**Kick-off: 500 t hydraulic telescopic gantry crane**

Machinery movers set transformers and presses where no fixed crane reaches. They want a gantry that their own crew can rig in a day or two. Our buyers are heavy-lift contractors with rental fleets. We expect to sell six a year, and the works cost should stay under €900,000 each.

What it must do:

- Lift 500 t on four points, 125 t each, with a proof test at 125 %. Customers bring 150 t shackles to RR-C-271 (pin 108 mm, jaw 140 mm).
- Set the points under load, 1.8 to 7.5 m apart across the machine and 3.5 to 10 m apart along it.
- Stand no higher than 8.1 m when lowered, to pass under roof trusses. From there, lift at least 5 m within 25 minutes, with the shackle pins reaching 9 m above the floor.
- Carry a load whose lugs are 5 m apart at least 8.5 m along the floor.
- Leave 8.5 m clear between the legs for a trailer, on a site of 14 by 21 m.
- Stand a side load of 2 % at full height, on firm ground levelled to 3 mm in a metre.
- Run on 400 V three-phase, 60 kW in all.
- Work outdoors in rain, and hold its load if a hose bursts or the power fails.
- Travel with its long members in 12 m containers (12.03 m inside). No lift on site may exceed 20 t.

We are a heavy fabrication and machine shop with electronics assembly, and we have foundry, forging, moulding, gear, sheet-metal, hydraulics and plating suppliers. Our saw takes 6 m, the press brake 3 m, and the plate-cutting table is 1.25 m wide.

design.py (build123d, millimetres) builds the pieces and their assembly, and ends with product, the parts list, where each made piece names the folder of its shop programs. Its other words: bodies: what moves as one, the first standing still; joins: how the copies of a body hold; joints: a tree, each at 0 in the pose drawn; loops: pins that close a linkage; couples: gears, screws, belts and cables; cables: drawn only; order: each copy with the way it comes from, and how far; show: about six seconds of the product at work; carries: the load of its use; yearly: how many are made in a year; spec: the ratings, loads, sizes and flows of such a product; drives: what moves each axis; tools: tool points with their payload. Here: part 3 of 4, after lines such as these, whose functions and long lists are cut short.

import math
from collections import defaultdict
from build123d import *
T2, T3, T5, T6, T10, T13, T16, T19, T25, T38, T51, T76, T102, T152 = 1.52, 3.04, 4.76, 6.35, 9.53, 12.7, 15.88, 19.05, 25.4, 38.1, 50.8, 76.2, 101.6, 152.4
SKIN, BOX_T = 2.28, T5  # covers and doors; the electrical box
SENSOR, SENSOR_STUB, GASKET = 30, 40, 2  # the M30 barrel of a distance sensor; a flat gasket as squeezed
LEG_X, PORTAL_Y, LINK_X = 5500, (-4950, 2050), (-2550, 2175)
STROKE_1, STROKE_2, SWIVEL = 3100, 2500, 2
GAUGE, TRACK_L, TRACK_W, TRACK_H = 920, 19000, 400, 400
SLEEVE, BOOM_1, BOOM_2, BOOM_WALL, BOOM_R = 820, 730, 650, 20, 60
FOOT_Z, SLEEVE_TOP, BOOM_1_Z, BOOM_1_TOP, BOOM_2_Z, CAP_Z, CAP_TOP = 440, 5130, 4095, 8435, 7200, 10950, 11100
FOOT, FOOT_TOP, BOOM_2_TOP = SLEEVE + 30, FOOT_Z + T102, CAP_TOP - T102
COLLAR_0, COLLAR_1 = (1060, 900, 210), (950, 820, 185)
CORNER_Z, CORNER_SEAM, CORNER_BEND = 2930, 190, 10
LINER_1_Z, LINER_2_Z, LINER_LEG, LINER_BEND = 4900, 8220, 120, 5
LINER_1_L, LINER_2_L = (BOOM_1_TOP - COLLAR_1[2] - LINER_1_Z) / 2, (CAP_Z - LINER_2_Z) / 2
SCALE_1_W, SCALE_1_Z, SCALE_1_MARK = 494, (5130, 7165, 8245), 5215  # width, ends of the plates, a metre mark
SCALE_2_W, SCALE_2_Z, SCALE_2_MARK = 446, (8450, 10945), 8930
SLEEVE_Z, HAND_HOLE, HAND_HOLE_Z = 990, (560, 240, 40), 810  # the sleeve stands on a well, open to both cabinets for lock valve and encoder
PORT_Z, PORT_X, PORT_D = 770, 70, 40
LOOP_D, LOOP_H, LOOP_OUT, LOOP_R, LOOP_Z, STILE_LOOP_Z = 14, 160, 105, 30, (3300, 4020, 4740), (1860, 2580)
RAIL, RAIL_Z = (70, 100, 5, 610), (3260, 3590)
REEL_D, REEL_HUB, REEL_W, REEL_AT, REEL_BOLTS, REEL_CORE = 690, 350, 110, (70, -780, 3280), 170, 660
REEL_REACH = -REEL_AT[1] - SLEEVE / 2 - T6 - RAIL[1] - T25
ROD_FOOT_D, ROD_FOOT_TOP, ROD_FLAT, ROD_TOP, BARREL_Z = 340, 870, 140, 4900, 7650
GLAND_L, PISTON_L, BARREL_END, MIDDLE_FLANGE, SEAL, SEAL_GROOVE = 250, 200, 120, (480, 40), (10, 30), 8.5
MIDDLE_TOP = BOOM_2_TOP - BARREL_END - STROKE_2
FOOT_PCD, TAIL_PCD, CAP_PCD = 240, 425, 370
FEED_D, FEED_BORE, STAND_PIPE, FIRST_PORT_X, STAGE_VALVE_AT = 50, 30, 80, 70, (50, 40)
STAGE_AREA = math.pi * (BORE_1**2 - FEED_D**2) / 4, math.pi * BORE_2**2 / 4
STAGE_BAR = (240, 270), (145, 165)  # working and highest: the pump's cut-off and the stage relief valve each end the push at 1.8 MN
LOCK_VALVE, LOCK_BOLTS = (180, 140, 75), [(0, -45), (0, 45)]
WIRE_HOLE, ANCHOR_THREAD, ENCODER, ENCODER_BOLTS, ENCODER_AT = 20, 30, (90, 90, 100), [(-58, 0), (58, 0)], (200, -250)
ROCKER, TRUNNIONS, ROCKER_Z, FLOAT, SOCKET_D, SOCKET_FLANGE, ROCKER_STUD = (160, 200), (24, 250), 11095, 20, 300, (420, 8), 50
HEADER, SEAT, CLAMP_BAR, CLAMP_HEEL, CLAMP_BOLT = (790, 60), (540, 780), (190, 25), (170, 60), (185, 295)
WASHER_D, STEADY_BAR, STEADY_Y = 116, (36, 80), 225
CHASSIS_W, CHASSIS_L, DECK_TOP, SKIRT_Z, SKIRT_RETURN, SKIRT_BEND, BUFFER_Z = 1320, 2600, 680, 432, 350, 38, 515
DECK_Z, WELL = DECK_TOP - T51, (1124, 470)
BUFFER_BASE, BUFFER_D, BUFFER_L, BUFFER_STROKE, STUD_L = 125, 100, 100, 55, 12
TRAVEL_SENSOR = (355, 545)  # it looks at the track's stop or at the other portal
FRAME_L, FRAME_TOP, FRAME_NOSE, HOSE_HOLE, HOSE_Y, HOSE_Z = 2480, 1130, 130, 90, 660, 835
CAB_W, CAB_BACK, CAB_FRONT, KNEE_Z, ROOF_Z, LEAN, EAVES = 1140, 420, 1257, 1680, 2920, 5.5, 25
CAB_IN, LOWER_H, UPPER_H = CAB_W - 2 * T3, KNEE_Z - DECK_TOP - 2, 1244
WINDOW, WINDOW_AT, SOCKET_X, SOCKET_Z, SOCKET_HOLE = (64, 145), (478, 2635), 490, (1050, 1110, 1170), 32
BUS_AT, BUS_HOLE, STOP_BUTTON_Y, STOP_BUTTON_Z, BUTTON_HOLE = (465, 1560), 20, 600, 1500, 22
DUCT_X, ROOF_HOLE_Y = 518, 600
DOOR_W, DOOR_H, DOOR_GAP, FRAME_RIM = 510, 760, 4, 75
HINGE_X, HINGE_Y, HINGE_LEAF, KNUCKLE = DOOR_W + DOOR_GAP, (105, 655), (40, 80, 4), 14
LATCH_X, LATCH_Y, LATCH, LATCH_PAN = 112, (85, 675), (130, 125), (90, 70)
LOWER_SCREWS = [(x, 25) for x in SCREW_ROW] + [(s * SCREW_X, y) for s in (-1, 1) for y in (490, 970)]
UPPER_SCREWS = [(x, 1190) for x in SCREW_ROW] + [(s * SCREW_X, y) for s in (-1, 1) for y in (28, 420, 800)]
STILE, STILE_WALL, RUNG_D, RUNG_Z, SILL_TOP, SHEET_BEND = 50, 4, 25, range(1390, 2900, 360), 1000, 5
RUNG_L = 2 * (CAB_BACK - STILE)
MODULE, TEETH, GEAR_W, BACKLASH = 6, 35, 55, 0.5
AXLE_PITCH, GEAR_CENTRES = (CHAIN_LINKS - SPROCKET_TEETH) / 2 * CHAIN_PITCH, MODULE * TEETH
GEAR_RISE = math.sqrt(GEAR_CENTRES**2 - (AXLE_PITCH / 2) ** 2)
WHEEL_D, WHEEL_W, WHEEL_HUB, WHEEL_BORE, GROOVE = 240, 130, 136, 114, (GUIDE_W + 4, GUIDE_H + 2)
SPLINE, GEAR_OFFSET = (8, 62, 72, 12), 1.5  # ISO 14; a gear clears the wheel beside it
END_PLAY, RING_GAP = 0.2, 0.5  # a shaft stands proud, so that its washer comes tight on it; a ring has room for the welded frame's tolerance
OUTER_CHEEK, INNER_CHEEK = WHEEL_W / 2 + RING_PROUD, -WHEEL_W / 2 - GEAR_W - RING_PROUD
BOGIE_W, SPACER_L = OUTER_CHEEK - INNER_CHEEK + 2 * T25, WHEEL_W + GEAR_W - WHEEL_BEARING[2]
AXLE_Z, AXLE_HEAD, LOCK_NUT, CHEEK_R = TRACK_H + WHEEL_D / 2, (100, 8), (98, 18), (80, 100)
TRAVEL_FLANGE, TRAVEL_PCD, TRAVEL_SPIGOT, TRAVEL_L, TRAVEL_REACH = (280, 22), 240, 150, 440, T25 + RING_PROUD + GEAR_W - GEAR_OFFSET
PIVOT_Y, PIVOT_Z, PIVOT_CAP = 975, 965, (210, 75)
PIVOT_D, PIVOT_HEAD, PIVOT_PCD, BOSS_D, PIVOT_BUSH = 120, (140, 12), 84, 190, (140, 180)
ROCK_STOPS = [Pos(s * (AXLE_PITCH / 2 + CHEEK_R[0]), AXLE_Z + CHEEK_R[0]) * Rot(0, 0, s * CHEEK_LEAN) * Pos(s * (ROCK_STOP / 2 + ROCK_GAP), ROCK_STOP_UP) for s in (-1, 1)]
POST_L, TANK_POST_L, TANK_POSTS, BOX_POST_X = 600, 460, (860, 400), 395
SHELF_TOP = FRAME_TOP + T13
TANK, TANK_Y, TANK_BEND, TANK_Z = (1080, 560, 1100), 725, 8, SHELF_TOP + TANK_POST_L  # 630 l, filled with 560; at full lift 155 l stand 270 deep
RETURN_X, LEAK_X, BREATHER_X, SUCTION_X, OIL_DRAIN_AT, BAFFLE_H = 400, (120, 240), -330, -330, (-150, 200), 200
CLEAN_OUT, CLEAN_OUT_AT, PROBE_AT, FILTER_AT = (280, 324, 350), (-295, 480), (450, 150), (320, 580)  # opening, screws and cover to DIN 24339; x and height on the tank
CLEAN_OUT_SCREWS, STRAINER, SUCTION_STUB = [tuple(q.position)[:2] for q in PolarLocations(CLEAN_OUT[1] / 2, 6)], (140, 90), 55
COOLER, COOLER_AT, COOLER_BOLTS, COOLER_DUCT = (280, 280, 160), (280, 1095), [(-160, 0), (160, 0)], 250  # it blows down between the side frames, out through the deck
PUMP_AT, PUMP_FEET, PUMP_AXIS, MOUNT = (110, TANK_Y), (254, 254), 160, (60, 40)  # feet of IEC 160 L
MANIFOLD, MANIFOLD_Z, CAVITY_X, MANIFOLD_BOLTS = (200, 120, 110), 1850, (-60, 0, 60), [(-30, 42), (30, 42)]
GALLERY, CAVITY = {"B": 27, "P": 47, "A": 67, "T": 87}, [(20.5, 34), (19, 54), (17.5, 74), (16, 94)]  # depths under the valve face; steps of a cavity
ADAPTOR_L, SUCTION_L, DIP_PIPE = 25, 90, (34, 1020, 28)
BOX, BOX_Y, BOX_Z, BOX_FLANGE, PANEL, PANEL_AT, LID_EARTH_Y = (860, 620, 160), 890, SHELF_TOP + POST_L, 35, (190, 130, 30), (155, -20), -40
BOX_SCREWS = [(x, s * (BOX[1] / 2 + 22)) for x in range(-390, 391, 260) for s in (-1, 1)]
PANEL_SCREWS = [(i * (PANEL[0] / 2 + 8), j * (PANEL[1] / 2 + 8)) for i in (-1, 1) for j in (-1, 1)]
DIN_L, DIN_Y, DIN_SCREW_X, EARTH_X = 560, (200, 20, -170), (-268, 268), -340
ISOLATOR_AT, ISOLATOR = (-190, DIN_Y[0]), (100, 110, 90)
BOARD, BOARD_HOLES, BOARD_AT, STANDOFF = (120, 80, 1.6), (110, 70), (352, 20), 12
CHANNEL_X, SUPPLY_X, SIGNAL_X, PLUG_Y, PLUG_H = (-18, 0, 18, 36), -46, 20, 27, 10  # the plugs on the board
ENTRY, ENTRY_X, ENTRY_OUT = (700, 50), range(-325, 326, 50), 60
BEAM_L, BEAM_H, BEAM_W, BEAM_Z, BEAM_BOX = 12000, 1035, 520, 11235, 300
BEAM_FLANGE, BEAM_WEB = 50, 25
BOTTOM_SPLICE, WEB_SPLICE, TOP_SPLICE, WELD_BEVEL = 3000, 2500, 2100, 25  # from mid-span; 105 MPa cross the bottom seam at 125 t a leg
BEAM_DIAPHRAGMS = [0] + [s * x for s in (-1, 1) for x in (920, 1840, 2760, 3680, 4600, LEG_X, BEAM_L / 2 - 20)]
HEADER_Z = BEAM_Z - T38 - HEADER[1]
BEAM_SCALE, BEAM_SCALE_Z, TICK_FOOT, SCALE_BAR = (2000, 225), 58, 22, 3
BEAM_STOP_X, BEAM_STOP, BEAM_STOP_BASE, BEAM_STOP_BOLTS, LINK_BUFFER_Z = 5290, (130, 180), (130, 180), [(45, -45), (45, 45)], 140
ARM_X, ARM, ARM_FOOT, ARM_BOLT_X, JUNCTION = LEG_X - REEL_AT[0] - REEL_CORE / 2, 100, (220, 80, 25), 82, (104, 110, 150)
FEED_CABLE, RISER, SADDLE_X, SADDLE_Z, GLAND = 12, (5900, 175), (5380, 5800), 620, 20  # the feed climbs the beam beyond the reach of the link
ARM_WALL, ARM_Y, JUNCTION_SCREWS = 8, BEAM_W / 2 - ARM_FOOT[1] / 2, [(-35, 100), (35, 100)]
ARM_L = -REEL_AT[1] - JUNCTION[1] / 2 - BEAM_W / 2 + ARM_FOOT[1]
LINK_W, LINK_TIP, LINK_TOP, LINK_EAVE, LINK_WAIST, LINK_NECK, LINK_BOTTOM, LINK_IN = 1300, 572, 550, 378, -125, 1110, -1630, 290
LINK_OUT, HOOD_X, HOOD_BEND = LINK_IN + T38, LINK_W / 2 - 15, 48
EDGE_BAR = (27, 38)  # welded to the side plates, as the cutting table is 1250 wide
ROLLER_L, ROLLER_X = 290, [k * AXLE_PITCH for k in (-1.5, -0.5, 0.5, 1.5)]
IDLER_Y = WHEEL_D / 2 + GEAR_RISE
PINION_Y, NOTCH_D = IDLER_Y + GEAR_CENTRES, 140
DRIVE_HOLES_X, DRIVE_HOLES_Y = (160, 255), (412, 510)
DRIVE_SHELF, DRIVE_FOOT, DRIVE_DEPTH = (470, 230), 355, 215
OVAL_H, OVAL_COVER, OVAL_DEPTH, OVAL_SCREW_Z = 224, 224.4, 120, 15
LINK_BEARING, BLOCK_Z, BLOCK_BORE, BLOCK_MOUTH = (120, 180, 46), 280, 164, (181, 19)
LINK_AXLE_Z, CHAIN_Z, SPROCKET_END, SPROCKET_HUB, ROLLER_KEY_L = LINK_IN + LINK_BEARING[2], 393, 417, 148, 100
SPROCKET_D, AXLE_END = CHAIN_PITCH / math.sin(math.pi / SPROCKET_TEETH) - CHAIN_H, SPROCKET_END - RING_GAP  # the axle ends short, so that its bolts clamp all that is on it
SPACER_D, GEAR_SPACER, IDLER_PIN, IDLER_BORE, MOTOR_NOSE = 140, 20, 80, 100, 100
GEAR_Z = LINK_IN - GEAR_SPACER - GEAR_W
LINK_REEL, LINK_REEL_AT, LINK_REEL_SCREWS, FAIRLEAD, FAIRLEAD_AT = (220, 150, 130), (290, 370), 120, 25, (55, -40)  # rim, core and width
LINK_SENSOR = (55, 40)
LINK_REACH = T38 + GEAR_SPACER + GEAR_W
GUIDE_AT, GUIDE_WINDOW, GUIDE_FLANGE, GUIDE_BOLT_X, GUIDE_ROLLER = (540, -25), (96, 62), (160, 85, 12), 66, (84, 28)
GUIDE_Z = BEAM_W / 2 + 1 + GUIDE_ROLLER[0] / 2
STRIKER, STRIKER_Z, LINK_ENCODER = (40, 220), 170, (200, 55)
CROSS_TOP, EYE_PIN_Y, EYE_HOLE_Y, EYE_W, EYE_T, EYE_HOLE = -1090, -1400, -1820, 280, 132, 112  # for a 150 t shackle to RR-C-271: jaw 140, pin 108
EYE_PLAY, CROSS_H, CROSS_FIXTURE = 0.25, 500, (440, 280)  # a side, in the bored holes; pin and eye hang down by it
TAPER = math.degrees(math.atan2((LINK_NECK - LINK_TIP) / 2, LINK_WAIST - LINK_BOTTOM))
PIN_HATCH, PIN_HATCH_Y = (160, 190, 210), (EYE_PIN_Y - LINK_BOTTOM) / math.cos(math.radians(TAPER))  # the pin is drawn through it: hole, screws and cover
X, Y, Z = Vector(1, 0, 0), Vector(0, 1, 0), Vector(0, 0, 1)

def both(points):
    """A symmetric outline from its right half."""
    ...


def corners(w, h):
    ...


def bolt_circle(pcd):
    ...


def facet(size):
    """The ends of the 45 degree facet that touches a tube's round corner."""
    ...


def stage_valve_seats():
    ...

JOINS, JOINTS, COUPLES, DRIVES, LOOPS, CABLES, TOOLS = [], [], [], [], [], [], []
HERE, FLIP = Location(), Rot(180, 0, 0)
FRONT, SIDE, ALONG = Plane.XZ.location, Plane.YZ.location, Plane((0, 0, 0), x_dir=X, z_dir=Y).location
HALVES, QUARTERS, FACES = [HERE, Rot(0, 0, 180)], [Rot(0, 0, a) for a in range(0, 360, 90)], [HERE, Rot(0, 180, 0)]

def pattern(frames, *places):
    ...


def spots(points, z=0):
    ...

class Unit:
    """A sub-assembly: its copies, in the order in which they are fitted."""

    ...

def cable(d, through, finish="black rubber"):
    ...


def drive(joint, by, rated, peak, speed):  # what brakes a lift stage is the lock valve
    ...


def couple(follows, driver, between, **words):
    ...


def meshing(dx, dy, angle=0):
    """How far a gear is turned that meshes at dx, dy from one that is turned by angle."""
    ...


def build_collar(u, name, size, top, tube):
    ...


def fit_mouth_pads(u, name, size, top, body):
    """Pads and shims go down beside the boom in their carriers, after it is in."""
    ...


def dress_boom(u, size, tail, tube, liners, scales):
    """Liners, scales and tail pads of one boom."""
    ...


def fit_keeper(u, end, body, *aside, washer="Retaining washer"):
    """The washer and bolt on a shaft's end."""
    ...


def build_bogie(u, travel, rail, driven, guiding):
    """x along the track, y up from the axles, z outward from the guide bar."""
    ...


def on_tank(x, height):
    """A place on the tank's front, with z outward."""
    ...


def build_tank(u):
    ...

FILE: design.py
def fit_hydraulics(u):
    """The station in the rear cabinet; all comes in through the open front."""
    out, lid, valves = Y * 1000, TANK_Z + TANK[2] + T16, TANK_Y + TANK[1] / 2 + T25
    feet = pattern([Pos(*PUMP_AT, SHELF_TOP)], *spots(corners(*PUMP_FEET)))
    u.fit_each("Rubber mount", feet, Z * 70, out)
    u.fit("Pump set", Pos(*PUMP_AT, SHELF_TOP + MOUNT[1]), Z * 5, out)
    for foot in feet:
        u.fit("Bolt M12x30", foot * Pos(0, 0, MOUNT[1] + 18), Z * 33, *([out] if foot.position.Y > TANK_Y else [Y * -60, X * 30, Z * 300, out]))
    hatch, filter_pad, probe = [Pos(0, TANK_Y, TANK_Z) * on_tank(*at) * Pos(0, 0, t) for at, t in ((CLEAN_OUT_AT, T13), (FILTER_AT, T25), (PROBE_AT, T16))]
    u.fit("Suction strainer", Pos(SUCTION_X, TANK_Y, TANK_Z + SUCTION_STUB - 15), Z * (CLEAN_OUT_AT[1] - STRAINER[1]), out)
    u.fit("Cleaning cover seal", hatch, Z * 500)
    u.fit("Cleaning cover", hatch * Pos(0, 0, GASKET), Z * 500)
    u.fit_each("Screw M10x20", pattern([hatch], *spots(CLEAN_OUT_SCREWS, GASKET + T6)), Z * 500)
    u.fit("Oil probe", probe, Z * 500)
    u.fit("Return filter", filter_pad, Z * 500)
    u.fit_each("Bolt M12x30", pattern([filter_pad], *spots(MANIFOLD_BOLTS, 18)), Z * 500)
    u.fit("Breather", Pos(BREATHER_X, TANK_Y, lid), Z * 18, out)
    u.fit_each("Tank adaptor", [Pos(x, TANK_Y, lid) for x in (RETURN_X, *LEAK_X)], Z * 18, out)
    u.fit("Oil cooler", Pos(*COOLER_AT, SHELF_TOP), Z * 5, out)
    u.fit_each("Bolt M12x30", pattern([Pos(*COOLER_AT, SHELF_TOP + 18)], *spots(COOLER_BOLTS)), Z * 40, out)
    block = HALVES[1] * Pos(0, -valves, MANIFOLD_Z) * FRONT
    u.fit("Manifold", block, Z * 500)
    u.fit_each("Bolt M12x130", pattern([block], *spots(MANIFOLD_BOLTS, MANIFOLD[2])), Z * 500)
    for piece, x in zip(("Proportional valve", "Relief valve", "Proportional valve"), CAVITY_X):
        u.fit(piece, block * Pos(x, 0, MANIFOLD[2]), Z * 500)
    port = {k: valves + MANIFOLD[2] - depth for k, depth in GALLERY.items()}
    end, under, motor_z = MANIFOLD[0] / 2, MANIFOLD_Z - MANIFOLD[1] / 2, AXLE_Z + GEAR_RISE + 55
    u.fit_each("Port plug", [Plane((s * end, port[k], MANIFOLD_Z), x_dir=Y, z_dir=X * s).location for s, k in ((1, "P"), (-1, "T"))], Z * 30, X * 500)
    pump_z, lift, move = SHELF_TOP + MOUNT[1] + PUMP_AXIS, CAVITY_X[2], CAVITY_X[0]
    u.fit_each("Hose adaptor", [Plane((s * end, port[k], MANIFOLD_Z), x_dir=Y, z_dir=X * s).location for s, k in ((-1, "P"), (1, "T"))]
               + [Plane((x, port[k], under), x_dir=Y, z_dir=-Z).location for x in (lift, move) for k in "AB"], Z * 45, X * 500)
    end, under = end + ADAPTOR_L, under - ADAPTOR_L
    u.lay(38, (SUCTION_X, TANK_Y, TANK_Z - SUCTION_L), (SUCTION_X, TANK_Y, pump_z + 70))  # suction
    u.lay(20, (-300, TANK_Y + 70, pump_z), (-300, port["P"], pump_z), (-300, port["P"], MANIFOLD_Z), (-end, port["P"], MANIFOLD_Z))  # pressure
    cooler, (x, y, z), over = SHELF_TOP + COOLER[2], (filter_pad * Pos(0, 0, 80)).position, lid + ADAPTOR_L + 90
    u.lay(20, (end, port["T"], MANIFOLD_Z), (230, port["T"], MANIFOLD_Z), (230, port["T"], cooler))  # return, through cooler and filter
    u.lay(20, (x - 150, y, cooler), (x - 150, y, z), (x - 60, y, z))
    u.lay(20, (x + 60, y, z), (x + 150, y, z), (x + 150, y, over), (RETURN_X, TANK_Y, over), (RETURN_X, TANK_Y, lid + ADAPTOR_L))
    y = valves + 10  # leak oil goes straight to the tank: from the pump's case, and from the front travel motor through the rear one's case
    u.lay(12, (-260, TANK_Y, pump_z + 70), (-260, TANK_Y, 1480), (-260, y, 1480), (-510, y, 1480), (-510, y, over), (LEAK_X[0], y, over),
          (LEAK_X[0], TANK_Y, over), (LEAK_X[0], TANK_Y, lid + ADAPTOR_L))
    u.lay(12, (-100, PIVOT_Y + 55, motor_z - 55), (-100, y + 110, motor_z - 55), (-100, y + 110, 1250), (-530, y + 110, 1250), (-530, y + 30, over + 30),
          (LEAK_X[1], y + 30, over + 30), (LEAK_X[1], TANK_Y, over + 30), (LEAK_X[1], TANK_Y, lid + ADAPTOR_L))
    y = HOSE_Y + 22
    u.lay(10, (60, 55 - PIVOT_Y, motor_z - 55), (60, -830, motor_z - 55), (60, -y, HOSE_Z), (-SOCKET_X, -y, HOSE_Z), (-SOCKET_X, y, HOSE_Z),
          (-55, y, HOSE_Z), (-55, 830, motor_z - 55), (-55, PIVOT_Y - 55, motor_z - 55))
    for k, x, z in (("A", PORT_X, 1030), ("B", -PORT_X, 960)):  # lift and lower
        u.lay(20, (lift, port[k], under), (lift, port[k], z), (x, 560, z), (x, 560, PORT_Z), (x, ROD_FLAT + LOCK_VALVE[2], PORT_Z))
    u.lay(16, (move, port["A"], under), (move, port["A"], 920), (-20, PIVOT_Y, 820), (-20, PIVOT_Y, motor_z))  # the two travel motors, in series
    y, high, low, duct = HOSE_Y, HOSE_Z + 20, HOSE_Z - 20, -SOCKET_X
    u.lay(16, (-90, PIVOT_Y, motor_z), (-90, PIVOT_Y, high), (-90, y, high), (duct, y, high), (duct, -y, high), (90, -y, high), (90, -PIVOT_Y, high), (90, -PIVOT_Y, motor_z))
    u.lay(16, (30, -PIVOT_Y, motor_z), (30, -PIVOT_Y, low), (30, -y, low), (duct, -y, low), (duct, y, low), (-200, y, low), (-200, y, 1085),
          (move, port["B"], 1085), (move, port["B"], under))


SWITCHGEAR = {"Main breakers": (0, ISOLATOR_AT[0], ISOLATOR), "Contactor pair": (0, -70, (110, 110, 120)), "Link inverter": (0, 50, (90, 110, 140)),
              "Power supply": (0, 170, (110, 110, 125)), "Safety relay": (1, -70, (45, 110, 115)), "Controller": (1, 155, (190, 110, 95)),
              "Terminal strip": (2, 0, (500, 60, 80))}  # rail, place along it, size
BOX_AT = Pos(0, -BOX_Y, BOX_Z + BOX[1] / 2) * FRONT

def fit_electrics(u, shell, backs, inward):
    """The box in the front cabinet, and the leg's cables."""
    out, board = Z * 600, BOX_AT * Pos(*BOARD_AT, 0)
    u.fit("Cable entry", BOX_AT * Pos(0, -BOX[1] / 2, ENTRY_OUT) * FRONT, Z * 200, Y * 600, press=shell)
    rails = u.fit_each("DIN rail", [BOX_AT * Pos(0, y, BOX_T) for y in DIN_Y], out)
    u.fit_each("Screw M4x6", [BOX_AT * Pos(x, y, BOX_T + 1) for x in DIN_SCREW_X for y in DIN_Y], out)
    for piece, (rail, x, _) in SWITCHGEAR.items():
        u.fit(piece, BOX_AT * Pos(x, DIN_Y[rail], BOX_T), out, snap=rails[rail])
    u.fit("Valve driver board", board * Pos(0, 0, STANDOFF), out)
    u.fit_each("Screw M3x6", pattern([board], *spots(corners(*BOARD_HOLES), STANDOFF + BOARD[2])), out)
    cover = u.part("box lid", BOX_AT * Pos(0, 0, BOX[2] + GASKET))
    lid = cover.fit("Box lid", HERE)
    cover.fit("Earth stud", Pos(EARTH_X, LID_EARTH_Y) * FLIP, weld=lid)
    cover.fit("Lid gasket", FLIP, glue=lid)
    cover.fit("Isolator handle", Pos(*ISOLATOR_AT, T3))
    cover.fit("Button nut", Pos(*ISOLATOR_AT) * FLIP)
    cover.fit("Control panel", Pos(*PANEL_AT, T3))
    cover.fit_each("Screw M4x10", pattern([Pos(*PANEL_AT) * FLIP], *spots(PANEL_SCREWS)))
    u.take(cover, out)
    u.fit_each("Screw M4x10", pattern([BOX_AT], *spots(BOX_SCREWS, BOX[2] + GASKET + T3)), out)
    supply = (SOCKET_X, SOCKET_Z[2])
    for piece, nut, (x, z) in [("Quick connector", "Connector nut", supply), *[("Bus connector", "Bus connector nut", at) for at in both([BUS_AT])]]:
        u.fit(piece, Pos(x, -CAB_BACK, z) * ALONG, Z * 150, X * math.copysign(400, x))
        u.fit(nut, Pos(x, -CAB_BACK - T3, z) * FRONT, Z * 100, Y * (1450 - z), X * -math.copysign(300, x), Z * 1000)
    spare = both([(SOCKET_X, z) for z in SOCKET_Z])
    for piece, k, holes in (("Socket blank", 0, [at for at in spare if at != supply]), ("Socket blank", 1, spare), ("Bus blank", 1, both([BUS_AT]))):
        for x, z in holes:
            u.fit(piece, HALVES[k] * Pos(x, -CAB_BACK, z) * ALONG, Z * 150, X * math.copysign(400, x), press=backs[k])
    for half in HALVES:  # one on each flank of the leg
        wall = half * Pos(CAB_W / 2, -STOP_BUTTON_Y, STOP_BUTTON_Z) * SIDE
        u.fit("Stop button", wall)
        u.fit("Button nut", wall * Pos(0, 0, -T3) * FLIP, Z * 60, X * -520, Z * 200, X * -500)
    u.fit("Antenna", Pos(0, ROOF_HOLE_Y, ROOF_Z + T5), Z * 60, Y * 800)
    u.fit("Antenna nut", Pos(0, ROOF_HOLE_Y, ROOF_Z) * FLIP, Z * 120, Y * -1000)

    box, (power, control, terminals) = u.part("wiring", BOX_AT), DIN_Y
    for x, y0, y1, d in ((-190, terminals + 30, power - 55, 10), (-112, terminals + 30, power - 55, 10), (25, terminals + 30, power - 55, 6),
                         (-70, terminals + 30, control - 55, 5), (-70, control + 55, power - 55, 5), (80, control + 55, power - 55, 5),
                         (170, control + 55, power - 55, 5), (170, terminals + 30, control - 55, 8)):
        box.lay(d, (x, y0, 40), (x, y1, 40))
    for x0, x1, z in ((-170, -100, 35), (-40, 50, 35), (-210, 170, 60)):  # links from the breakers and the contactors
        box.lay(8, (x0, power + 55, z), (x0, power + 92, z), (x1, power + 92, z), (x1, power + 55, z))
    plugs, near, far = STANDOFF + BOARD[2] + PLUG_H, BOARD_AT[1] - PLUG_Y, BOARD_AT[1] + PLUG_Y
    box.lay(5, (250, far, 55), (BOARD_AT[0] + SIGNAL_X + 10, far, 55), (BOARD_AT[0] + SIGNAL_X + 10, far, plugs))
    for k, x in enumerate((SUPPLY_X, *CHANNEL_X)):
        x, y = BOARD_AT[0] + x + 2.5, terminals + 20 - 10 * k
        box.lay(4, (250, y, 55), (x, y, 55), (x, near, 55), (x, near, plugs))
    cable(6, box.route(6, (-250, terminals, 60), (EARTH_X, terminals, 60), (EARTH_X, terminals, BOX_T + 22)), "green plastic")  # earth, to the welded frame
    cable(4, box.route(4, (EARTH_X, terminals, BOX_T + 22), (EARTH_X - 40, terminals, 80), (EARTH_X - 40, 200, 80), (EARTH_X, 200, 100), (EARTH_X, LID_EARTH_Y, 100),
                       (EARTH_X, LID_EARTH_Y, BOX[2] + GASKET - 22)), "green plastic")  # and to the lid
    box.lay(5, (*PANEL_AT, 80), (*PANEL_AT, BOX[2] + GASKET + T3 - PANEL[2]))

    def outgoing(k, d, z, *points):
        x, y, top = ENTRY_X[k], -BOX_Y - ENTRY_OUT, BOX_Z + BOX[1] / 2 + terminals - 30
        beyond = abs(x) > SWITCHGEAR["Terminal strip"][2][0] / 2
        start = [(0.74 * x, y, top), (0.74 * x, y, top - 25), (x, y, BOX_Z + 35)] if beyond else [(x, y, top)]  # the outer ones fan out from the strip
        u.lay(d, *start, (x, y, z), *points)

    y, wall, coil = -BOX_Y - ENTRY_OUT, -CAB_BACK - 35, TANK_Y + TANK[1] / 2 + T25 + MANIFOLD[2] + 45
    button, (bus_x, bus_z), (sensor_x, sensor_z), sensor_y = CAB_W / 2 - 35, BUS_AT, TRAVEL_SENSOR, CHASSIS_L / 2 - SENSOR_STUB
    outgoing(13, 8, STOP_BUTTON_Z, (ENTRY_X[13], -STOP_BUTTON_Y, STOP_BUTTON_Z), (button, -STOP_BUTTON_Y, STOP_BUTTON_Z))  # stop buttons
    outgoing(0, 8, 1520, (-475, -560, 1520), (-475, -560, 975), (-475, STOP_BUTTON_Y, 975), (-475, STOP_BUTTON_Y, STOP_BUTTON_Z), (-button, STOP_BUTTON_Y, STOP_BUTTON_Z))
    outgoing(12, 6, 1180, (475, -860, 1180), (475, -860, 970), (475, 430, 970), (475, 430, 2850), (0, 430, 2850), (0, ROOF_HOLE_Y, 2850), (0, ROOF_HOLE_Y, ROOF_Z - 10))  # antenna
    outgoing(11, 20, 1400, (SOCKET_X, -680, 1400), (SOCKET_X, -680, SOCKET_Z[2]), (SOCKET_X, wall, SOCKET_Z[2]))  # supply
    outgoing(10, 10, bus_z, (bus_x, -700, bus_z), (bus_x, wall, bus_z))  # bus and stop loop, in and on to the next leg
    u.lay(10, (bus_x, wall, bus_z), (bus_x, wall - 60, bus_z), (-bus_x, wall - 60, bus_z), (-bus_x, wall, bus_z))
    outgoing(9, 18, 1220, (495, -820, 1220), (495, -820, 930), (495, 580, 930), (495, 580, 1530), (160, 580, 1530), (160, TANK_Y - 60, 1530))  # pump motor
    behind = [(270, 1170, sensor_z), (270, sensor_y - 28, sensor_z), (sensor_x, sensor_y - 28, sensor_z), (sensor_x, sensor_y, sensor_z)]
    outgoing(8, 6, 1300, (270, -1170, 1300), *[(x, -y, z) for x, y, z in behind])  # distance sensors
    outgoing(1, 6, 1480, (-490, -780, 1480), (-490, -780, 965), (-490, HOSE_Y - 20, 965), (-490, HOSE_Y - 20, HOSE_Z), (-270, HOSE_Y - 20, HOSE_Z), (-270, 1170, HOSE_Z),
             *[(-x, y, z) for x, y, z in behind])
    outgoing(7, 16, 1600, (0, -ROOF_HOLE_Y, 1600), (0, -ROOF_HOLE_Y, 3020), (inward * 45, -ROOF_HOLE_Y, REEL_AT[2] - 82))  # slip ring
    outgoing(6, 8, 1250, (-25, -1100, 1250), (-25, -1100, 900), (0, -560, 900), (0, -560, PORT_Z), (0, -250, PORT_Z), (ENCODER_AT[0] - 45, -250, 610))  # height
    outgoing(5, 12, 1260, (-500, -820, 1260), (-500, -820, 930), (-500, 800, 930), (-500, 800, 1560), (-500, coil, 1560), (CAVITY_X[0], coil, 1560),
             (CAVITY_X[0], coil, MANIFOLD_Z - 22))  # valve coils
    u.lay(10, *[(x, coil, MANIFOLD_Z + z) for x, z in both([(CAVITY_X[0], 22), (CAVITY_X[0], 80)])])
    probe_x, probe_y, probe_z = PROBE_AT[0], TANK_Y + TANK[1] / 2 + T16 + 70, TANK_Z + PROBE_AT[1]
    fan = (COOLER_AT[0], COOLER_AT[1] + 80, SHELF_TOP + COOLER[2])
    outgoing(2, 8, 1450, (-508, -860, 1450), (-508, -860, 975), (-508, TANK_Y, 975), (-508, TANK_Y, 1340), (PUMP_AT[0] - 470, TANK_Y, 1340))  # the pump's pressure control
    u.lay(8, (PUMP_AT[0] - 470, TANK_Y + 30, 1340), (-395, TANK_Y + 30, 1340), (-395, fan[1], 1400), (*fan[:2], 1400), fan)  # and on to fan, probe and the filter's switch
    u.lay(8, fan, (*fan[:2], probe_z), (probe_x, fan[1], probe_z), (probe_x, probe_y, probe_z))
    u.lay(6, (probe_x, probe_y, probe_z), (probe_x, probe_y + 50, probe_z), (probe_x, probe_y + 50, TANK_Z + FILTER_AT[1]), (FILTER_AT[0] + 60, probe_y + 50, TANK_Z + FILTER_AT[1]))
    outgoing(4, 8, 1320, (-175, -1100, 1320), (-175, -1100, 1000), (-70, -520, 1000), (-70, -520, PORT_Z), (-70, -300, PORT_Z), (-240, -150, PORT_Z),
             (-240, 190, PORT_Z), (-LOCK_VALVE[0] / 2, 190, PORT_Z))  # load, and on to the stage selector
    u.lay(6, (-LOCK_VALVE[0] / 2, 180, PORT_Z + 20), (-140, 180, PORT_Z + 20), (-140, 180, 890), (-STAGE_VALVE_AT[0] - 22, 180, 890))
    outgoing(3, 8, 1380, (-225, -1150, 1380), (-225, -1150, 1060), (220, -PIVOT_Y, 1060), (220, -PIVOT_Y, AXLE_Z + GEAR_RISE),
             (TRAVEL_L - GAUGE / 2 - INNER_CHEEK + T25, -PIVOT_Y, AXLE_Z + GEAR_RISE))  # travel encoder


LOWER_FRONT = Pos(0, -CAB_FRONT, DECK_TOP) * FRONT
UPPER_FRONT = Pos(0, -CAB_FRONT, KNEE_Z) * Rot(-LEAN, 0, 0) * FRONT


def weld_pedestal(u, inward):
    foot = u.fit("Foot plate", Pos(0, 0, FOOT_Z))
    flanks = u.fit_each("Well side", pattern(HALVES, Pos(SLEEVE / 2 - T25, 0, 0) * SIDE), weld=foot)
    fronts = u.fit_each("Well front", pattern(HALVES, Pos(0, T25 - SLEEVE / 2, 0) * FRONT), weld=[foot, *flanks])
    sleeve = u.fit("Sleeve", Pos(0, 0, SLEEVE_Z), weld=flanks + fronts)
    decks = [u.fit("Deck", half * Pos(0, 0, DECK_Z), Y * -200, weld=front) for half, front in zip(HALVES, fronts)]
    steps = [u.fit("Step plate", half * Rot(0, 0, -90) * Pos(0, 0, DECK_Z), Y * 400, weld=[flank, *decks]) for half, flank in zip(HALVES, flanks)]
    frames, bosses = [], []
    for half, step, flank in zip(HALVES, steps, flanks):
        u.fit("Step rib", half * Pos(0, T51 / 2, 0) * FRONT, X * 400, weld=[step, foot, flank])
        frames.append(u.fit("Side frame", half * Pos(SLEEVE / 2, 0, 0) * SIDE, Z * 400, weld=[sleeve, flank, step, *decks]))
        bosses.append(u.fit_each("Pivot boss", [half * Pos(GAUGE / 2 + INNER_CHEEK + 0.3, s * PIVOT_Y, PIVOT_Z) * SIDE for s in (-1, 1)], Z * 400, weld=frames[-1]))
        u.fit_each("Rock stop", pattern([half * Pos(GAUGE / 2 + INNER_CHEEK - T25, s * PIVOT_Y, 0) * SIDE for s in (-1, 1)], *ROCK_STOPS), Z * 400, weld=frames[-1])
    for half, deck in zip(HALVES, decks):
        skirt = u.fit("Skirt", half * Pos(0, 0, SKIRT_Z), Z * -300, weld=deck)
        u.fit("Tow lug", half * Pos(T19 / 2, -CHASSIS_L / 2, (SKIRT_Z + DECK_Z) / 2) * HALVES[1] * SIDE, X * 200, weld=skirt)
    backs = [u.fit("Cabinet back", half * Pos(0, -CAB_BACK, 0) * FRONT, Y * 500, Z * 1000, weld=deck) for half, deck in zip(HALVES, decks)]
    build_collar(u, "Sleeve", COLLAR_0, SLEEVE_TOP, sleeve)
    angles = u.fit_each("Sleeve corner", pattern(QUARTERS, Pos(0, 0, CORNER_Z)), (X + Y) * 400, weld=sleeve)
    facet_r = sum(facet(SLEEVE)[0]) / math.sqrt(2) + T6
    for quarter, angle in zip(QUARTERS, angles):
        u.fit_each("Grab loop", [quarter * Rot(0, 0, 45) * Plane((facet_r, 0, z), x_dir=Z, z_dir=X).location for z in LOOP_Z], weld=angle)
    for half, pair in zip(HALVES, (angles[:2], angles[2:])):
        rails = u.fit_each("Reel rail", [half * Plane((-RAIL[3] / 2, SLEEVE / 2 + T6 + RAIL[1] / 2, z), x_dir=Z, z_dir=X).location for z in RAIL_Z], Y * -300, weld=pair)
    u.fit("Reel plate", Pos(inward * REEL_AT[0], REEL_AT[1] + REEL_REACH + T25, REEL_AT[2]) * FRONT, weld=rails)

    rear, front = [u.fit(piece, half * Pos(0, 0, FRAME_TOP), Y * 1000, weld=frames) for piece, half in zip(("Pump shelf", "Shelf"), HALVES)]
    tank, box = u.part("tank", Pos(0, TANK_Y, TANK_Z)), u.part("box", BOX_AT)
    posts = u.fit_each("Tank post", pattern([Pos(0, TANK_Y, SHELF_TOP)], *spots(corners(*TANK_POSTS))), Y * 1000, weld=rear)
    vessel = build_tank(tank)
    u.take(tank, Y * 1000)
    JOINS.extend([vessel, post, "weld"] for post in posts)
    posts = u.fit_each("Post", spots(both([(BOX_POST_X, -BOX_Y - BOX[2] / 2)]), SHELF_TOP), Y * -1000, weld=front)
    shell = box.fit("Box shell", HERE)
    box.fit_each("Box end", pattern(HALVES, Pos(BOX[0] / 2, 0, 0) * SIDE), weld=shell)
    box.fit("Earth stud", Pos(EARTH_X, DIN_Y[2], BOX_T), weld=shell)
    box.fit_each("Standoff", pattern([Pos(*BOARD_AT, 0)], *spots(corners(*BOARD_HOLES))), Z * -50, press=shell)
    u.take(box, Z * 600)
    JOINS.extend([shell, post, "weld"] for post in posts)
    roofs = []
    for half, deck, back in zip(HALVES, decks, backs):
        sides = [u.fit(f"{hand} cabinet side", half * Plane((s * CAB_IN / 2, 0, 0), x_dir=Z, z_dir=X * s).location, weld=[deck, back]) for hand, s in (("Right", 1), ("Left", -1))]
        u.fit("Lower frame", half * LOWER_FRONT * Pos(0, 0, -T13), weld=sides)
        u.fit("Upper frame", half * UPPER_FRONT * Pos(0, 0, -T13), weld=sides)
        roofs.append(u.fit("Cabinet roof", half * Pos(0, 0, ROOF_Z), Y * -1000, weld=[back, *sides]))
    for k, (half, step) in enumerate(zip(HALVES, steps), 1):
        ladder = u.part(f"ladder {k}", half * Pos((CAB_W - STILE) / 2, 0, 0))
        first = ladder.fit("Ladder stile", Pos(0, -(RUNG_L + STILE) / 2, DECK_TOP))
        rungs = ladder.fit_each("Ladder rung", [Pos(0, -RUNG_L / 2, z) * ALONG for z in RUNG_Z], weld=first)
        second = ladder.fit("Ladder stile", Pos(0, (RUNG_L + STILE) / 2, DECK_TOP), Y * 200, weld=rungs)
        for stile, s in ((first, -1), (second, 1)):
            ladder.fit_each("Grab loop", [Plane((STILE / 2, s * (RUNG_L + STILE) / 2, z), x_dir=Z, z_dir=X).location for z in STILE_LOOP_Z], weld=stile)
            JOINS.append([stile, step, "weld"])
        u.take(ladder, X * 300)
        u.fit("Sill", half * Pos(0, RUNG_L / 2, 0) * FRONT, X * 300, weld=[first, second])
    return bosses, backs, shell, roofs


def close_cabinet(u, k, half):
    u.fit_each("Buffer", [half * Pos(s * GAUGE / 2, -CHASSIS_L / 2, BUFFER_Z) * FRONT for s in (-1, 1)])
    u.fit("Distance sensor", half * Pos(TRAVEL_SENSOR[0], -CHASSIS_L / 2, TRAVEL_SENSOR[1]) * FRONT)
    u.fit("Lower cover", half * LOWER_FRONT)
    u.fit_each("Screw M10x16", pattern([half * LOWER_FRONT], *spots(LOWER_SCREWS, SKIN)))
    front = u.part(f"cabinet {k}", half * UPPER_FRONT)
    cover = front.fit("Upper cover", HERE)
    for piece, s, turn in (("Plain door", -1, HALVES[1]), ("Latch door", 1, HERE)):
        pin_z = SKIN + KNUCKLE / 2 + 0.5
        first = {"after": {f"{front.name} latch door": 90}} if s < 0 else {}
        # Open, a door swings free; shut, the cams of the two latches turn behind the frame
        swing = front.joint(piece.lower(), "hinge", (s * HINGE_X, DOOR_H / 2, pin_z), Y * s, range=[0, 180], holds_by="hand", **first)
        leaf = front.fit(piece, Pos(s * HINGE_X / 2, 0, 0), body=swing)
        if s < 0:
            front.fit("Door strip", Pos(0, 0, -SKIN), Z * -100, body=swing, weld=leaf)
        for y in HINGE_Y:
            fixed, moving = front.fit_bought([("Hinge frame leaf", None), ("Hinge door leaf", swing)], Pos(s * HINGE_X, y, pin_z) * turn)
            JOINS.extend([[fixed, cover, "weld"], [moving, leaf, "weld"]])
    front.fit_each("Door latch", [Pos(LATCH_X, y, SKIN) * turn for y, turn in zip(LATCH_Y, reversed(HALVES))], body=swing, clamp=leaf)
    u.take(front, (Z * 300).rotate(Axis.X, LEAN))
    u.fit_each("Screw M10x16", pattern([half * UPPER_FRONT], *spots(UPPER_SCREWS, SKIN)))


def fit_pivot(u, place, *moves, cap_moves=(Z * 600,)):
    """A headed pin, held by the cap that is bolted on its end."""
    u.fit("Pivot pin", place, *moves)
    u.fit("Pivot cap", place * Pos(0, 0, BOGIE_W + 0.2), *cap_moves)
    u.fit_each("Bolt M12x100", pattern([place], *spots(bolt_circle(PIVOT_PCD), BOGIE_W + 0.2 + PIVOT_CAP[1])), Z * 600)


def build_leg(u, inward, beam, rail, **travel_words):
    travel = u.joint("travel", "slide", (0, 0, TRACK_H), Y, on="tracks", moves=u.body, lifts_off=True, **travel_words)
    stage_1 = u.joint("stage 1", "slide", (0, 0, SLEEVE_TOP), Z, range=[-STROKE_1, 0])
    stage_2 = u.joint("stage 2", "slide", (0, 0, BOOM_1_TOP), Z, on=stage_1, range=[-STROKE_2, 0])
    bosses, backs, box, roofs = weld_pedestal(u, inward)
    u.fit("Grommet", Pos(0, -ROOF_HOLE_Y, ROOF_Z + T5), Z * 60, Y * -800, press=roofs[0])
    for half, back in zip(HALVES, backs):
        for x, z in both([WINDOW_AT]):
            u.fit("Vent grille", half * Pos(x, -CAB_BACK, z) * ALONG, Z * 150, X * math.copysign(400, x), press=back)
    # A bogie rocks on its pivot between two stops, which take the moment of its drive and brake; it counts as part of the pedestal
    for k, (half, s) in enumerate([(half, s) for s in (-1, 1) for half in HALVES], 1):
        u.fit("Pivot bush", half * Pos(GAUGE / 2 + (INNER_CHEEK + OUTER_CHEEK - PIVOT_BUSH[1]) / 2, s * PIVOT_Y, PIVOT_Z) * SIDE, Z * 400, press=bosses[half is not HERE][s > 0])
        bogie = u.part(f"bogie {k}", half * Pos(GAUGE / 2, s * PIVOT_Y, AXLE_Z) * SIDE)
        motor = build_bogie(bogie, travel, rail, driven=s > 0, guiding=half is HERE)
        u.take(bogie, Y * -800)
        fit_pivot(u, half * Pos(GAUGE / 2 + INNER_CHEEK - T25, s * PIVOT_Y, PIVOT_Z) * SIDE, Z * -280, X * (s * 600))
    drive(travel, motor, 45_000, 65_000, 40)  # of both motors, in series on 13 l/min, 52 bar across each and 75 at most; one is named
    u.fit("Wire encoder", Pos(*ENCODER_AT, FOOT_TOP), Z * 5000)
    u.fit_each("Screw M6x16", pattern([Pos(*ENCODER_AT, FOOT_TOP + 5)], *spots(ENCODER_BOLTS)), Z * 5000)

    first = u.part("first boom", body=stage_1)
    tube = first.fit("First boom", Pos(0, 0, BOOM_1_Z))
    first.fit("Tail plate", Pos(0, 0, BOOM_1_Z - T25), Z * -200, weld=tube)
    build_collar(first, "Boom", COLLAR_1, BOOM_1_TOP, tube)
    dress_boom(first, BOOM_1, BOOM_1_Z, tube, ("First liner", LINER_1_Z, LINER_1_L), list(zip(("Lower scale", "Middle scale"), SCALE_1_Z, SCALE_1_Z[1:])))
    rod, middle, barrel, *seals = first.fit_bought([
        ("Cylinder rod", u.body), ("Cylinder middle", stage_1), ("Cylinder barrel", stage_2), ("Feed tube seal", u.body, Pos(0, 0, ROD_TOP - GLAND_L / 2)),
        ("First piston seal", u.body, Pos(0, 0, ROD_TOP - PISTON_L / 2)), ("First gland seal", stage_1, Pos(0, 0, BOOM_1_Z + GLAND_L / 2)),
        ("Second piston seal", stage_1, Pos(0, 0, MIDDLE_TOP - PISTON_L / 2)), ("Second gland seal", stage_2, Pos(0, 0, BARREL_Z + GLAND_L / 2))], HERE, Z * 8200)
    JOINS.extend([seal, groove, "press"] for seal, groove in zip(seals, (rod, rod, middle, middle, barrel)))  # sprung into their grooves, squeezed 15 %
    for stage, members, area, bars, speed in zip((stage_1, stage_2), ([rod, middle], [middle, barrel]), STAGE_AREA, STAGE_BAR, (6, 3.8)):
        drive(stage, members, *[0.97 * area * bar / 10 for bar in bars], speed)  # less the seals; 26 l/min
    first.fit_each("Bolt M24x60", pattern([Pos(0, 0, BOOM_1_Z - T25) * FLIP], *spots(bolt_circle(TAIL_PCD))))
    valve = HALVES[1] * Pos(0, -ROD_FLAT, PORT_Z) * FRONT
    first.fit("Lock valve", valve, Z * 400, body=u.body)
    first.fit_each("Bolt M12x100", pattern([valve], *spots(LOCK_BOLTS, LOCK_VALVE[2])), Z * 400, body=u.body)
    for piece, seat in zip(("Stage relief valve", "Stage selector"), stage_valve_seats()):  # the large boom goes out first and comes in last
        first.fit(piece, valve * seat, Z * 100, body=u.body)
    u.take(first, Z * 4800)
    u.fit_each("Bolt M24x140", pattern([Pos(0, 0, FOOT_Z) * FLIP], *spots(bolt_circle(FOOT_PCD))))
    fit_mouth_pads(u, "Sleeve", SLEEVE, SLEEVE_TOP, u.body)

    second = u.part("second boom", body=stage_2)
    tube = second.fit("Second boom", Pos(0, 0, BOOM_2_Z))
    cap = second.fit("Cap plate", Pos(0, 0, BOOM_2_TOP), weld=tube)
    second.fit("Wire anchor", Pos(*ENCODER_AT, CAP_TOP))
    second.fit("Cap band", Pos(0, 0, CAP_Z), weld=tube)
    second.fit_each("Steady bar", pattern(HALVES, Pos(0, -STEADY_Y, CAP_TOP + STEADY_BAR[0] / 2) * FRONT), Y * 100, weld=cap)
    dress_boom(second, BOOM_2, BOOM_2_Z, tube, ("Second liner", LINER_2_Z, LINER_2_L), [("Upper scale", *SCALE_2_Z)])
    u.take(second, Z * 4000)
    fit_mouth_pads(u, "Boom", BOOM_1, BOOM_1_TOP, stage_1)
    bearing = "Fixed" if inward > 0 else "Floating"
    u.fit_bought([(f"{bearing} seat", stage_2), (f"{bearing} rocker", beam)], Pos(0, 0, ROCKER_Z), Z * 300)
    u.fit_each("Bolt M20x150", spots(bolt_circle(CAP_PCD), CAP_TOP + SOCKET_FLANGE[1]), Z * 300, body=stage_2)
    head = u.part("header", body=beam)
    header = head.fit("Header plate", Pos(0, HEADER[0] / 2, HEADER_Z + HEADER[1] / 2) * FRONT)
    head.fit("Seat plate", Pos(0, 0, BEAM_Z - T38), weld=header)
    u.take(head, Z * 200)
    fit_keeper(u, Pos(0, 0, BEAM_Z - T38), beam)
    cable(1.5, [[u.body, u.point(*ENCODER_AT, FOOT_TOP + ENCODER[2]), [0, 0, 1]], [stage_2, u.point(*ENCODER_AT, BOOM_2_TOP), [0, 0, 1]]], "stainless steel")

    fit_hydraulics(u)
    fit_electrics(u, box, backs, inward)
    for k, half in enumerate(HALVES, 1):
        close_cabinet(u, k, half)
    x, y, z = inward * REEL_AT[0], *REEL_AT[1:]
    # Cable and spring turn the drum 2.7 times over the two strokes; its hinge is left free
    drum, reel = u.joint("reel", "hinge", (x, y, z), Y), Pos(x, y + REEL_REACH, z) * FRONT
    u.fit_bought([("Reel housing", None), ("Reel drum", drum)], reel, Z * 900)
    for bolt in spots(corners(REEL_BOLTS, REEL_BOLTS), 22):
        u.fit("Bolt M16x45", reel * bolt, Z * 60, X * math.copysign(700, bolt.position.X))
    x += inward * REEL_CORE / 2
    cable(28, [[u.body, u.point(x, y, z), [0, 0, 1]], [beam, u.point(x, y, BEAM_Z + BEAM_FLANGE + ARM_FOOT[2] + ARM / 2 - 20), [0, 0, 1]]])
    return stage_2


def weld_link(u):
    plates, bars = [], []
    for face in FACES:
        if plates:
            hoods = u.fit_each("Link hood", FACES, X * 400, weld=plates)
            crosses = u.fit_each("Link cross plate", pattern(FACES, Pos(BOGIE_W / 2 - T38, 0, 0) * Rot(0, 90, 0)), Y * -700, weld=plates)
        plates.append(u.fit("Link side plate" if plates else "Link drive plate", face * Pos(0, 0, LINK_IN), weld=hoods + crosses if plates else []))
        edges = spots(both([((LINK_W - EDGE_BAR[0]) / 2, LINK_WAIST)]), LINK_IN + EDGE_BAR[1] / 2)
        bars += u.fit_each("Link edge bar", [face * edge * ALONG for edge in edges], Y * -200, weld=plates[-1])
        u.fit_each("Bearing block", [Pos(s * AXLE_PITCH, WHEEL_D / 2, 0) * face * Pos(0, 0, BLOCK_Z) for s in (-1, 1)], weld=plates[-1])
    JOINS.extend([hood, bar, "weld"] for hood, bar in zip(hoods + hoods[::-1], bars))
    block = u.fit("Drive block", Plane((0, IDLER_Y + GEAR_CENTRES / 2, LINK_OUT), x_dir=Y, z_dir=-Z).location, Z * -200, weld=plates[0])
    shelf = u.fit("Drive shelf", Pos(0, DRIVE_FOOT, LINK_OUT) * FRONT, Y * 200, weld=plates[0])
    for s in (-1, 1):
        u.fit("Gusset", Plane((s * DRIVE_SHELF[0] / 2, DRIVE_FOOT - T19 / 2 + s * T13 / 2, LINK_OUT), x_dir=X * s, z_dir=Y * -s).location, Y * 300, weld=[shelf, plates[0]])
    ends = pattern(FACES, Pos(LINK_TIP / 2 - 28, LINK_BOTTOM, 0) * Rot(0, 0, -TAPER) * Rot(0, 90, 0))
    u.fit_each("Link end plate", ends, Z * 400, weld=plates)
    eye = u.joint("eye", "hinge", (0, EYE_PIN_Y, 0), X, slack=True)
    pin = Pos(0, EYE_PIN_Y, 0) * Rot(0, 90, 0)
    hanger = u.part("eye plates", Pos(0, -EYE_PLAY, 0) * pin, eye)
    lug = hanger.fit("Lifting eye", HERE)
    hanger.fit_each("Eye washer", pattern(FACES, Pos(0, 0, EYE_T / 2)), weld=lug)
    u.take(hanger, Y * -500)
    fit_pivot(u, pin * Pos(0, 0, -BOGIE_W / 2), Z * -800, cap_moves=(Z * 10, Y * -500))
    hatches = pattern(ends, Pos(0, PIN_HATCH_Y, T13))
    u.fit_each("Pin cover", hatches)
    u.fit_each("Screw M6x16", pattern(hatches, *spots(bolt_circle(PIN_HATCH[1]), T3)))
    TOOLS.append({"on": lug, "at": u.point(0, EYE_HOLE_Y, 0), "payload_kg": 125_000})
    return plates[0], block, hoods[0]

def build_link(u, beam, flange, buffered, **shift_words):
    # A link rests on the beam by its weight, but it closes round the beam and so lifts only 55 off it
    shift = u.joint("shift", "slide", (0, 0, 0), X * u.way(X)[0], on=beam, moves=u.body, lifts_off=True, **shift_words)
    side, block, hood = weld_link(u)
    u.fit("Link grommet", Pos(DRIVE_HOLES_X[1], DRIVE_HOLES_Y[0], LINK_OUT), press=side)
    idle, output = u.joint("idler", "hinge", (0, IDLER_Y, GEAR_Z), Z), u.joint("pinion", "hinge", (0, PINION_Y, GEAR_Z), Z)
    u.fit("Idler stub", Pos(0, IDLER_Y, LINK_OUT - T51) * FLIP, Z * 100, Y * -500, press=block)
    u.fit("Fairlead", Plane((HOOD_X - T19, *FAIRLEAD_AT), x_dir=Z, z_dir=-X).location, Z * 550, Y * 600)
    u.fit("Wire encoder", (encoder := Plane((HOOD_X - T19, *LINK_ENCODER), x_dir=Z, z_dir=-X).location), Z * 550, Y * 500)
    u.fit_each("Screw M6x16", pattern([encoder], *spots(ENCODER_BOLTS, 5)), Z * 550, Y * 500)
    u.fit_each("Distance sensor", pattern(FACES, Pos(HOOD_X, *LINK_SENSOR) * Rot(0, 90, 0)))
    # Cable and spring turn the drum 14 times over the shift; its hinge is left free
    reel = Pos(*LINK_REEL_AT, -LINK_IN)
    u.fit_bought([("Link reel housing", None), ("Link reel drum", u.joint("reel", "hinge", (*LINK_REEL_AT, FAIRLEAD_AT[1]), Z))], reel, Z * 20, X * -200, Y * 400)
    for x, y in corners(LINK_REEL_SCREWS, LINK_REEL_SCREWS):
        u.fit("Screw M10x20", reel * Pos(x, y, 8), Z * 40, Y * math.copysign(20, y), X * -300, Y * 400)
    wheel = u.part("idler set", Pos(0, IDLER_Y, GEAR_Z + GEAR_OFFSET), idle)
    idler = wheel.fit("Idler gear", HERE)
    wheel.fit("Idler bush", HERE, press=idler)
    u.take(wheel, Z * -80, Y * 500)
    fit_keeper(u, Pos(0, IDLER_Y, GEAR_Z + GEAR_OFFSET - END_PLAY) * FLIP, None, Y * -500)

    spins, sprockets = [u.joint(f"roller {k}", "hinge", (x, WHEEL_D / 2, 0), Z) for k, x in enumerate(ROLLER_X, 1)], []
    for x, spin in zip(ROLLER_X, spins):
        geared, turn = abs(x) < AXLE_PITCH, meshing(x, -GEAR_RISE)
        axle, below = Pos(x, WHEEL_D / 2, 0) * Rot(0, 0, turn), [v.rotate(Axis.Z, -turn) for v in (Y * -400, X * 1300)]
        if geared:
            couple_gear = u.fit("Axle gear", axle * Pos(0, 0, GEAR_Z), Z * -70, *below, body=spin)
            u.fit("Gear spacer", axle * Pos(0, 0, ROLLER_L / 2), *below, body=spin)
        roller = u.fit("Roller", axle * Pos(0, 0, -ROLLER_L / 2), *below, body=spin)
        keyed = u.part(f"axle set {len(sprockets) + 1}", axle, spin)
        shaft = keyed.fit("Roller axle", HERE)
        keyed.fit("Roller key", Pos(0, 0, -ROLLER_KEY_L / 2), X * 100)
        keyed.fit_each("Gear key", [Pos(0, 0, GEAR_Z)] * geared, X * 100)
        u.take(keyed, Z * 900)
        u.fit("Short spacer" if geared else "Long spacer", axle * Pos(0, 0, LINK_IN) * FLIP, Z * -500, body=spin)
        u.fit("Long spacer", axle * Pos(0, 0, -LINK_IN), Z * -500, body=spin)
        for face in FACES:  # the inner ring turns under the load and is tight; the outer one slides in its seat
            inner, _ = u.fit_bought([("Roller bearing inner", spin), ("Roller bearing outer", None)], axle * face * Pos(0, 0, LINK_IN), Z * 400)
            JOINS.append([inner, shaft, "press"])
        u.fit("Gear key", axle * Pos(0, 0, AXLE_END - GEAR_W), Z * 300, body=spin)
        sprockets.append(u.fit("Sprocket", axle * Pos(0, 0, CHAIN_Z), Z * 300, body=spin))
        for end in (Pos(0, 0, -LINK_AXLE_Z) * FLIP, Pos(0, 0, SPROCKET_END)):
            fit_keeper(u, axle * end, spin, washer="Axle washer")
        if geared and x < 0:
            couple(spin, shift, [roller, flange], friction=True)
            couple(idle, spin, [idler, couple_gear], ratio=-1)
        elif geared:
            couple(spin, idle, [couple_gear, idler], ratio=-1)
    for s, outer, inner in ((-1, 0, 1), (1, 3, 2)):
        chain = u.copy("Chain", Pos(s * AXLE_PITCH, WHEEL_D / 2, CHAIN_Z))
        u.steps.append({"put": [chain], "in_place": "opened"})
        couple(spins[outer], spins[inner], [sprockets[outer], sprockets[inner]], belt=chain)

    motor_at, turn = Pos(0, PINION_Y, LINK_OUT) * FACES[1], Rot(0, 0, 180 - meshing(0, GEAR_CENTRES))
    motor = u.fit_bought([("Link gearmotor", None), ("Link motor shaft", output, turn)], motor_at, Z * -500)
    u.fit_each("Bolt M16x60", pattern(spots(both([(DRIVE_HOLES_X[0], y) for y in DRIVE_HOLES_Y]), LINK_IN), FLIP), Z * 90, Y * -300)
    pinion = u.fit("Pinion", motor_at * turn * Pos(0, 0, T38 + GEAR_SPACER), Z * 100, (Y * 300).rotate(Axis.Z, -turn.orientation.Z), body=output)
    fit_keeper(u, motor_at * Pos(0, 0, LINK_REACH + END_PLAY), output, Y * 300)
    couple(output, idle, [pinion, idler], ratio=-1)
    drive(shift, motor, 35_000, 50_000, 17)
    for k, oval in enumerate(pattern(FACES, *spots(both([(AXLE_PITCH, WHEEL_D / 2)]), LINK_OUT)), 1):
        cover = u.part(f"cover {k}", oval)
        cover.fit("Oval face", Pos(0, 0, OVAL_DEPTH - T3), weld=cover.fit("Oval band", HERE))
        u.take(cover, Z * 400)
        u.fit_each("Screw M10x16", pattern([oval * half for half in HALVES], Pos(0, -OVAL_COVER / 2 - T3, OVAL_SCREW_Z) * FRONT), Z * 30, Y * 400)
    for k, guide in enumerate(pattern(FACES, *spots(both([GUIDE_AT]), GUIDE_Z)), 1):  # shims under a fork set its gap to the flange, and are left off
        u.fit_bought([("Guide fork", None), ("Guide roller", u.joint(f"guide {k}", "hinge", guide.position, Y))], guide, Z * 400)
        u.fit_each("Bolt M12x30", [guide * Pos(s * GUIDE_BOLT_X, 0, LINK_OUT - GUIDE_Z + GUIDE_FLANGE[2]) for s in (-1, 1)], Z * 400)
    if buffered:
        u.fit("Buffer", Pos(-HOOD_X, LINK_BUFFER_Z, 0) * Rot(0, -90, 0))
        u.fit("Striker rod", Pos(HOOD_X, LINK_BUFFER_Z, STRIKER_Z) * Rot(0, 90, 0), weld=hood)


def lay_link_cable(u, link, s):
    """Fixed from the junction box, up through the top flange near the end of the beam, to the gland in the stop; from there the reel in the link keeps it taut."""
    (height, across), (x, y), (riser, out), box_z = FAIRLEAD_AT, LINK_REEL_AT, RISER, BEAM_FLANGE + ARM_FOOT[2] + ARM
    beside, ledge, top = ARM_X + ARM / 2 + FEED_CABLE, BEAM_FLANGE + out - BEAM_BOX / 2, BEAM_H + height
    u.lay(FEED_CABLE, (s * beside, REEL_AT[1], box_z), (s * beside, -420, box_z), (s * beside, -out, ledge + 35), (s * (SADDLE_X[0] - 40), -out, ledge), (s * riser, -out, ledge),
          (s * riser, -out, top), (s * (BEAM_STOP_X + 200), -s * across, top), (s * BEAM_STOP_X, -s * across, top))
    taut = link.route(FEED_CABLE, (HOOD_X, height, across), (HOOD_X - T19 - 30, height, across), (x + 70, y + 45, across))
    cable(FEED_CABLE, [[u.body, u.point(s * BEAM_STOP_X, -s * across, top), [-s, 0, 0]], *taut])
    hole_x, hole_y, rings = DRIVE_HOLES_X[1], DRIVE_HOLES_Y[0], 60 - LINK_IN
    link.lay(FEED_CABLE, (x - 65, y, rings), (150, y, rings), (150, y, 60), (hole_x, hole_y, 160), (hole_x, hole_y, LINK_OUT + 60), (205, hole_y, LINK_OUT + 60))  # motor and brake
    link.lay(6, (x + 65, y, rings), (560, 310, rings), (560, 310, LINK_ENCODER[1]), (560, LINK_ENCODER[0] + ENCODER[1] / 2, LINK_ENCODER[1]))
    for j in (-1, 1):  # distance sensors
        link.lay(6, (x, y - 65, rings), (x, 260, rings), (j * 550, 260, rings), (j * 550, LINK_SENSOR[0], rings), (j * 550, LINK_SENSOR[0], j * LINK_SENSOR[1]),
                 (j * (HOOD_X - SENSOR_STUB), LINK_SENSOR[0], j * LINK_SENSOR[1]))


def splice_plate(u, name, label, place, *moves):
    """One plate of the beam. Its seams are welded through while it lies flat, gouged and sealed from the root, ground flush and tested by ultrasound; their metal isn't drawn"""
    strip = u.part(label, place)
    middle = strip.fit(f"Middle {name}", HERE)
    ends = strip.fit_each(f"Beam {name}", reversed(FACES), weld=middle)
    u.take(strip, *moves)
    return [ends[0], middle, ends[1]]


def length_at(lengths, splice, x):
    return lengths[(x > -splice) + (x > splice)]


def build_beam(u, portal):
    bottoms = splice_plate(u, "bottom flange", "bottom flange", Pos(0, 0, BEAM_FLANGE / 2) * SIDE, Y * 200)
    ribs = {x: u.fit("Beam diaphragm", Pos(x, 0, BEAM_FLANGE), weld=length_at(bottoms, BOTTOM_SPLICE, x)) for x in BEAM_DIAPHRAGMS}
    webs = [splice_plate(u, "web", f"{side} web", Pos(0, s * (BEAM_BOX - BEAM_WEB) / 2, BEAM_H / 2) * SIDE * QUARTERS[s], Y * -300) for side, s in (("front", -1), ("rear", 1))]
    tops = splice_plate(u, "top flange", "top flange", Pos(0, 0, BEAM_H - BEAM_FLANGE / 2) * SIDE * HALVES[1], Y * -200)
    for web in webs:
        JOINS.extend([length_at(web, WEB_SPLICE, x), rib, "weld"] for x, rib in ribs.items())
        JOINS.extend([a, b, "weld"] for flange in (bottoms, tops) for a, b in zip(web, flange))
    for s, k in ((-1, 0), (1, 2)):
        u.fit_each("Cable saddle", [Pos(s * x, -RISER[1], BEAM_FLANGE) for x in SADDLE_X], weld=bottoms[k])
        u.fit("Cable saddle", Pos(s * RISER[0], -BEAM_BOX / 2, SADDLE_Z) * FRONT * QUARTERS[1], weld=webs[0][k])
    for half, web in zip(HALVES, (webs[0], webs[1][::-1])):
        for start, under in zip((-BEAM_L // 2, 0), (web[:2], web[1:])):
            bar = u.fit("Scale bar", half * Pos(start, -(BEAM_BOX + SCALE_BAR) / 2, BEAM_SCALE_Z + BEAM_SCALE[1] / 2) * SIDE, X * -5, Y * 100, X * -200, glue=under)
            u.fit_each("Beam scale", [half * Pos(start + x, -BEAM_BOX / 2 - SCALE_BAR, BEAM_SCALE_Z) * FRONT for x in range(0, BEAM_L // 2, BEAM_SCALE[0])],
                       Z * 5, Y * 100, Z * 200, glue=bar)
    for s, top in zip((-1, 1), tops[::2]):
        u.fit("Grommet", Pos(s * RISER[0], -RISER[1], BEAM_H), press=top)

    reach, apart = BEAM_STOP_X - BUFFER_L - HOOD_X, 2 * HOOD_X + BUFFER_L
    for k, (side, s) in enumerate((("left", -1), ("right", 1))):
        x, other = LINK_X[k], f"{portal} {('right', 'left')[k]} link shift"
        link = Unit(f"{portal} {side} link", u.frame * Pos(x, 0, BEAM_H) * HALVES[1 - k] * FRONT, f"{portal} {side} link")
        build_link(link, u.body, length_at(tops, TOP_SPLICE, x + s * ROLLER_X[1]), buffered=s < 0, range=sorted([s * reach - x, s * (apart - reach) - x]), after={other: -s * reach - LINK_X[1 - k]})
        u.take(link, X * 5000)
        lay_link_cable(u, link, s)
        height, across = LINK_ENCODER
        cable(1.5, [[link.body, link.point(HOOD_X - T19, height, across), [s, 0, 0]], [u.body, u.point(s * BEAM_STOP_X, -s * across, BEAM_H + height), [s, 0, 0]]], "stainless steel")

        stop = u.part(f"{side} stop", (at := HALVES[1 - k] * Pos(BEAM_STOP_X, 0, BEAM_H)))
        base = stop.fit("Beam stop base", HERE)
        upright = stop.fit("Beam stop plate", Pos(0, 0, T25) * SIDE, Y * 100, weld=base)
        stop.fit("Gusset", Pos(T19, T13 / 2, T25) * FRONT, Y * 300, weld=[base, upright])
        u.take(stop, Z * 200)
        u.fit_each("Bolt M16x45", pattern([at], *spots(BEAM_STOP_BOLTS, T25)), Z * 300)
        u.fit("Buffer", at * Pos(0, 0, LINK_BUFFER_Z) * Rot(0, -90, 0))
        u.fit("Cable gland", at * Pos(0, -FAIRLEAD_AT[1], FAIRLEAD_AT[0]) * Rot(0, -90, 0))
        arm = u.part(f"{side} arm", (at := Pos(s * ARM_X, -ARM_Y, BEAM_FLANGE)))
        root = Pos(0, ARM_FOOT[1] / 2, ARM_FOOT[2] + ARM / 2) * FRONT
        foot = arm.fit("Cable arm foot", Pos(-ARM_FOOT[0] / 2, 0, ARM_FOOT[2] / 2) * SIDE)
        arm.fit("Cable arm end", root * Pos(0, 0, ARM_L - T10), weld=arm.fit("Cable arm", root, Y * 100, weld=foot))
        arm.fit("Junction box", root * Pos(0, 0, ARM_L))
        arm.fit_each("Screw M6x16", pattern([root], *pattern(spots(JUNCTION_SCREWS, ARM_L - T10), FLIP)))
        u.take(arm, Y * -300)
        u.fit_each("Bolt M16x45", [at * Pos(j * ARM_BOLT_X, 0, ARM_FOOT[2]) for j in (-1, 1)], Z * 60, Y * -800)
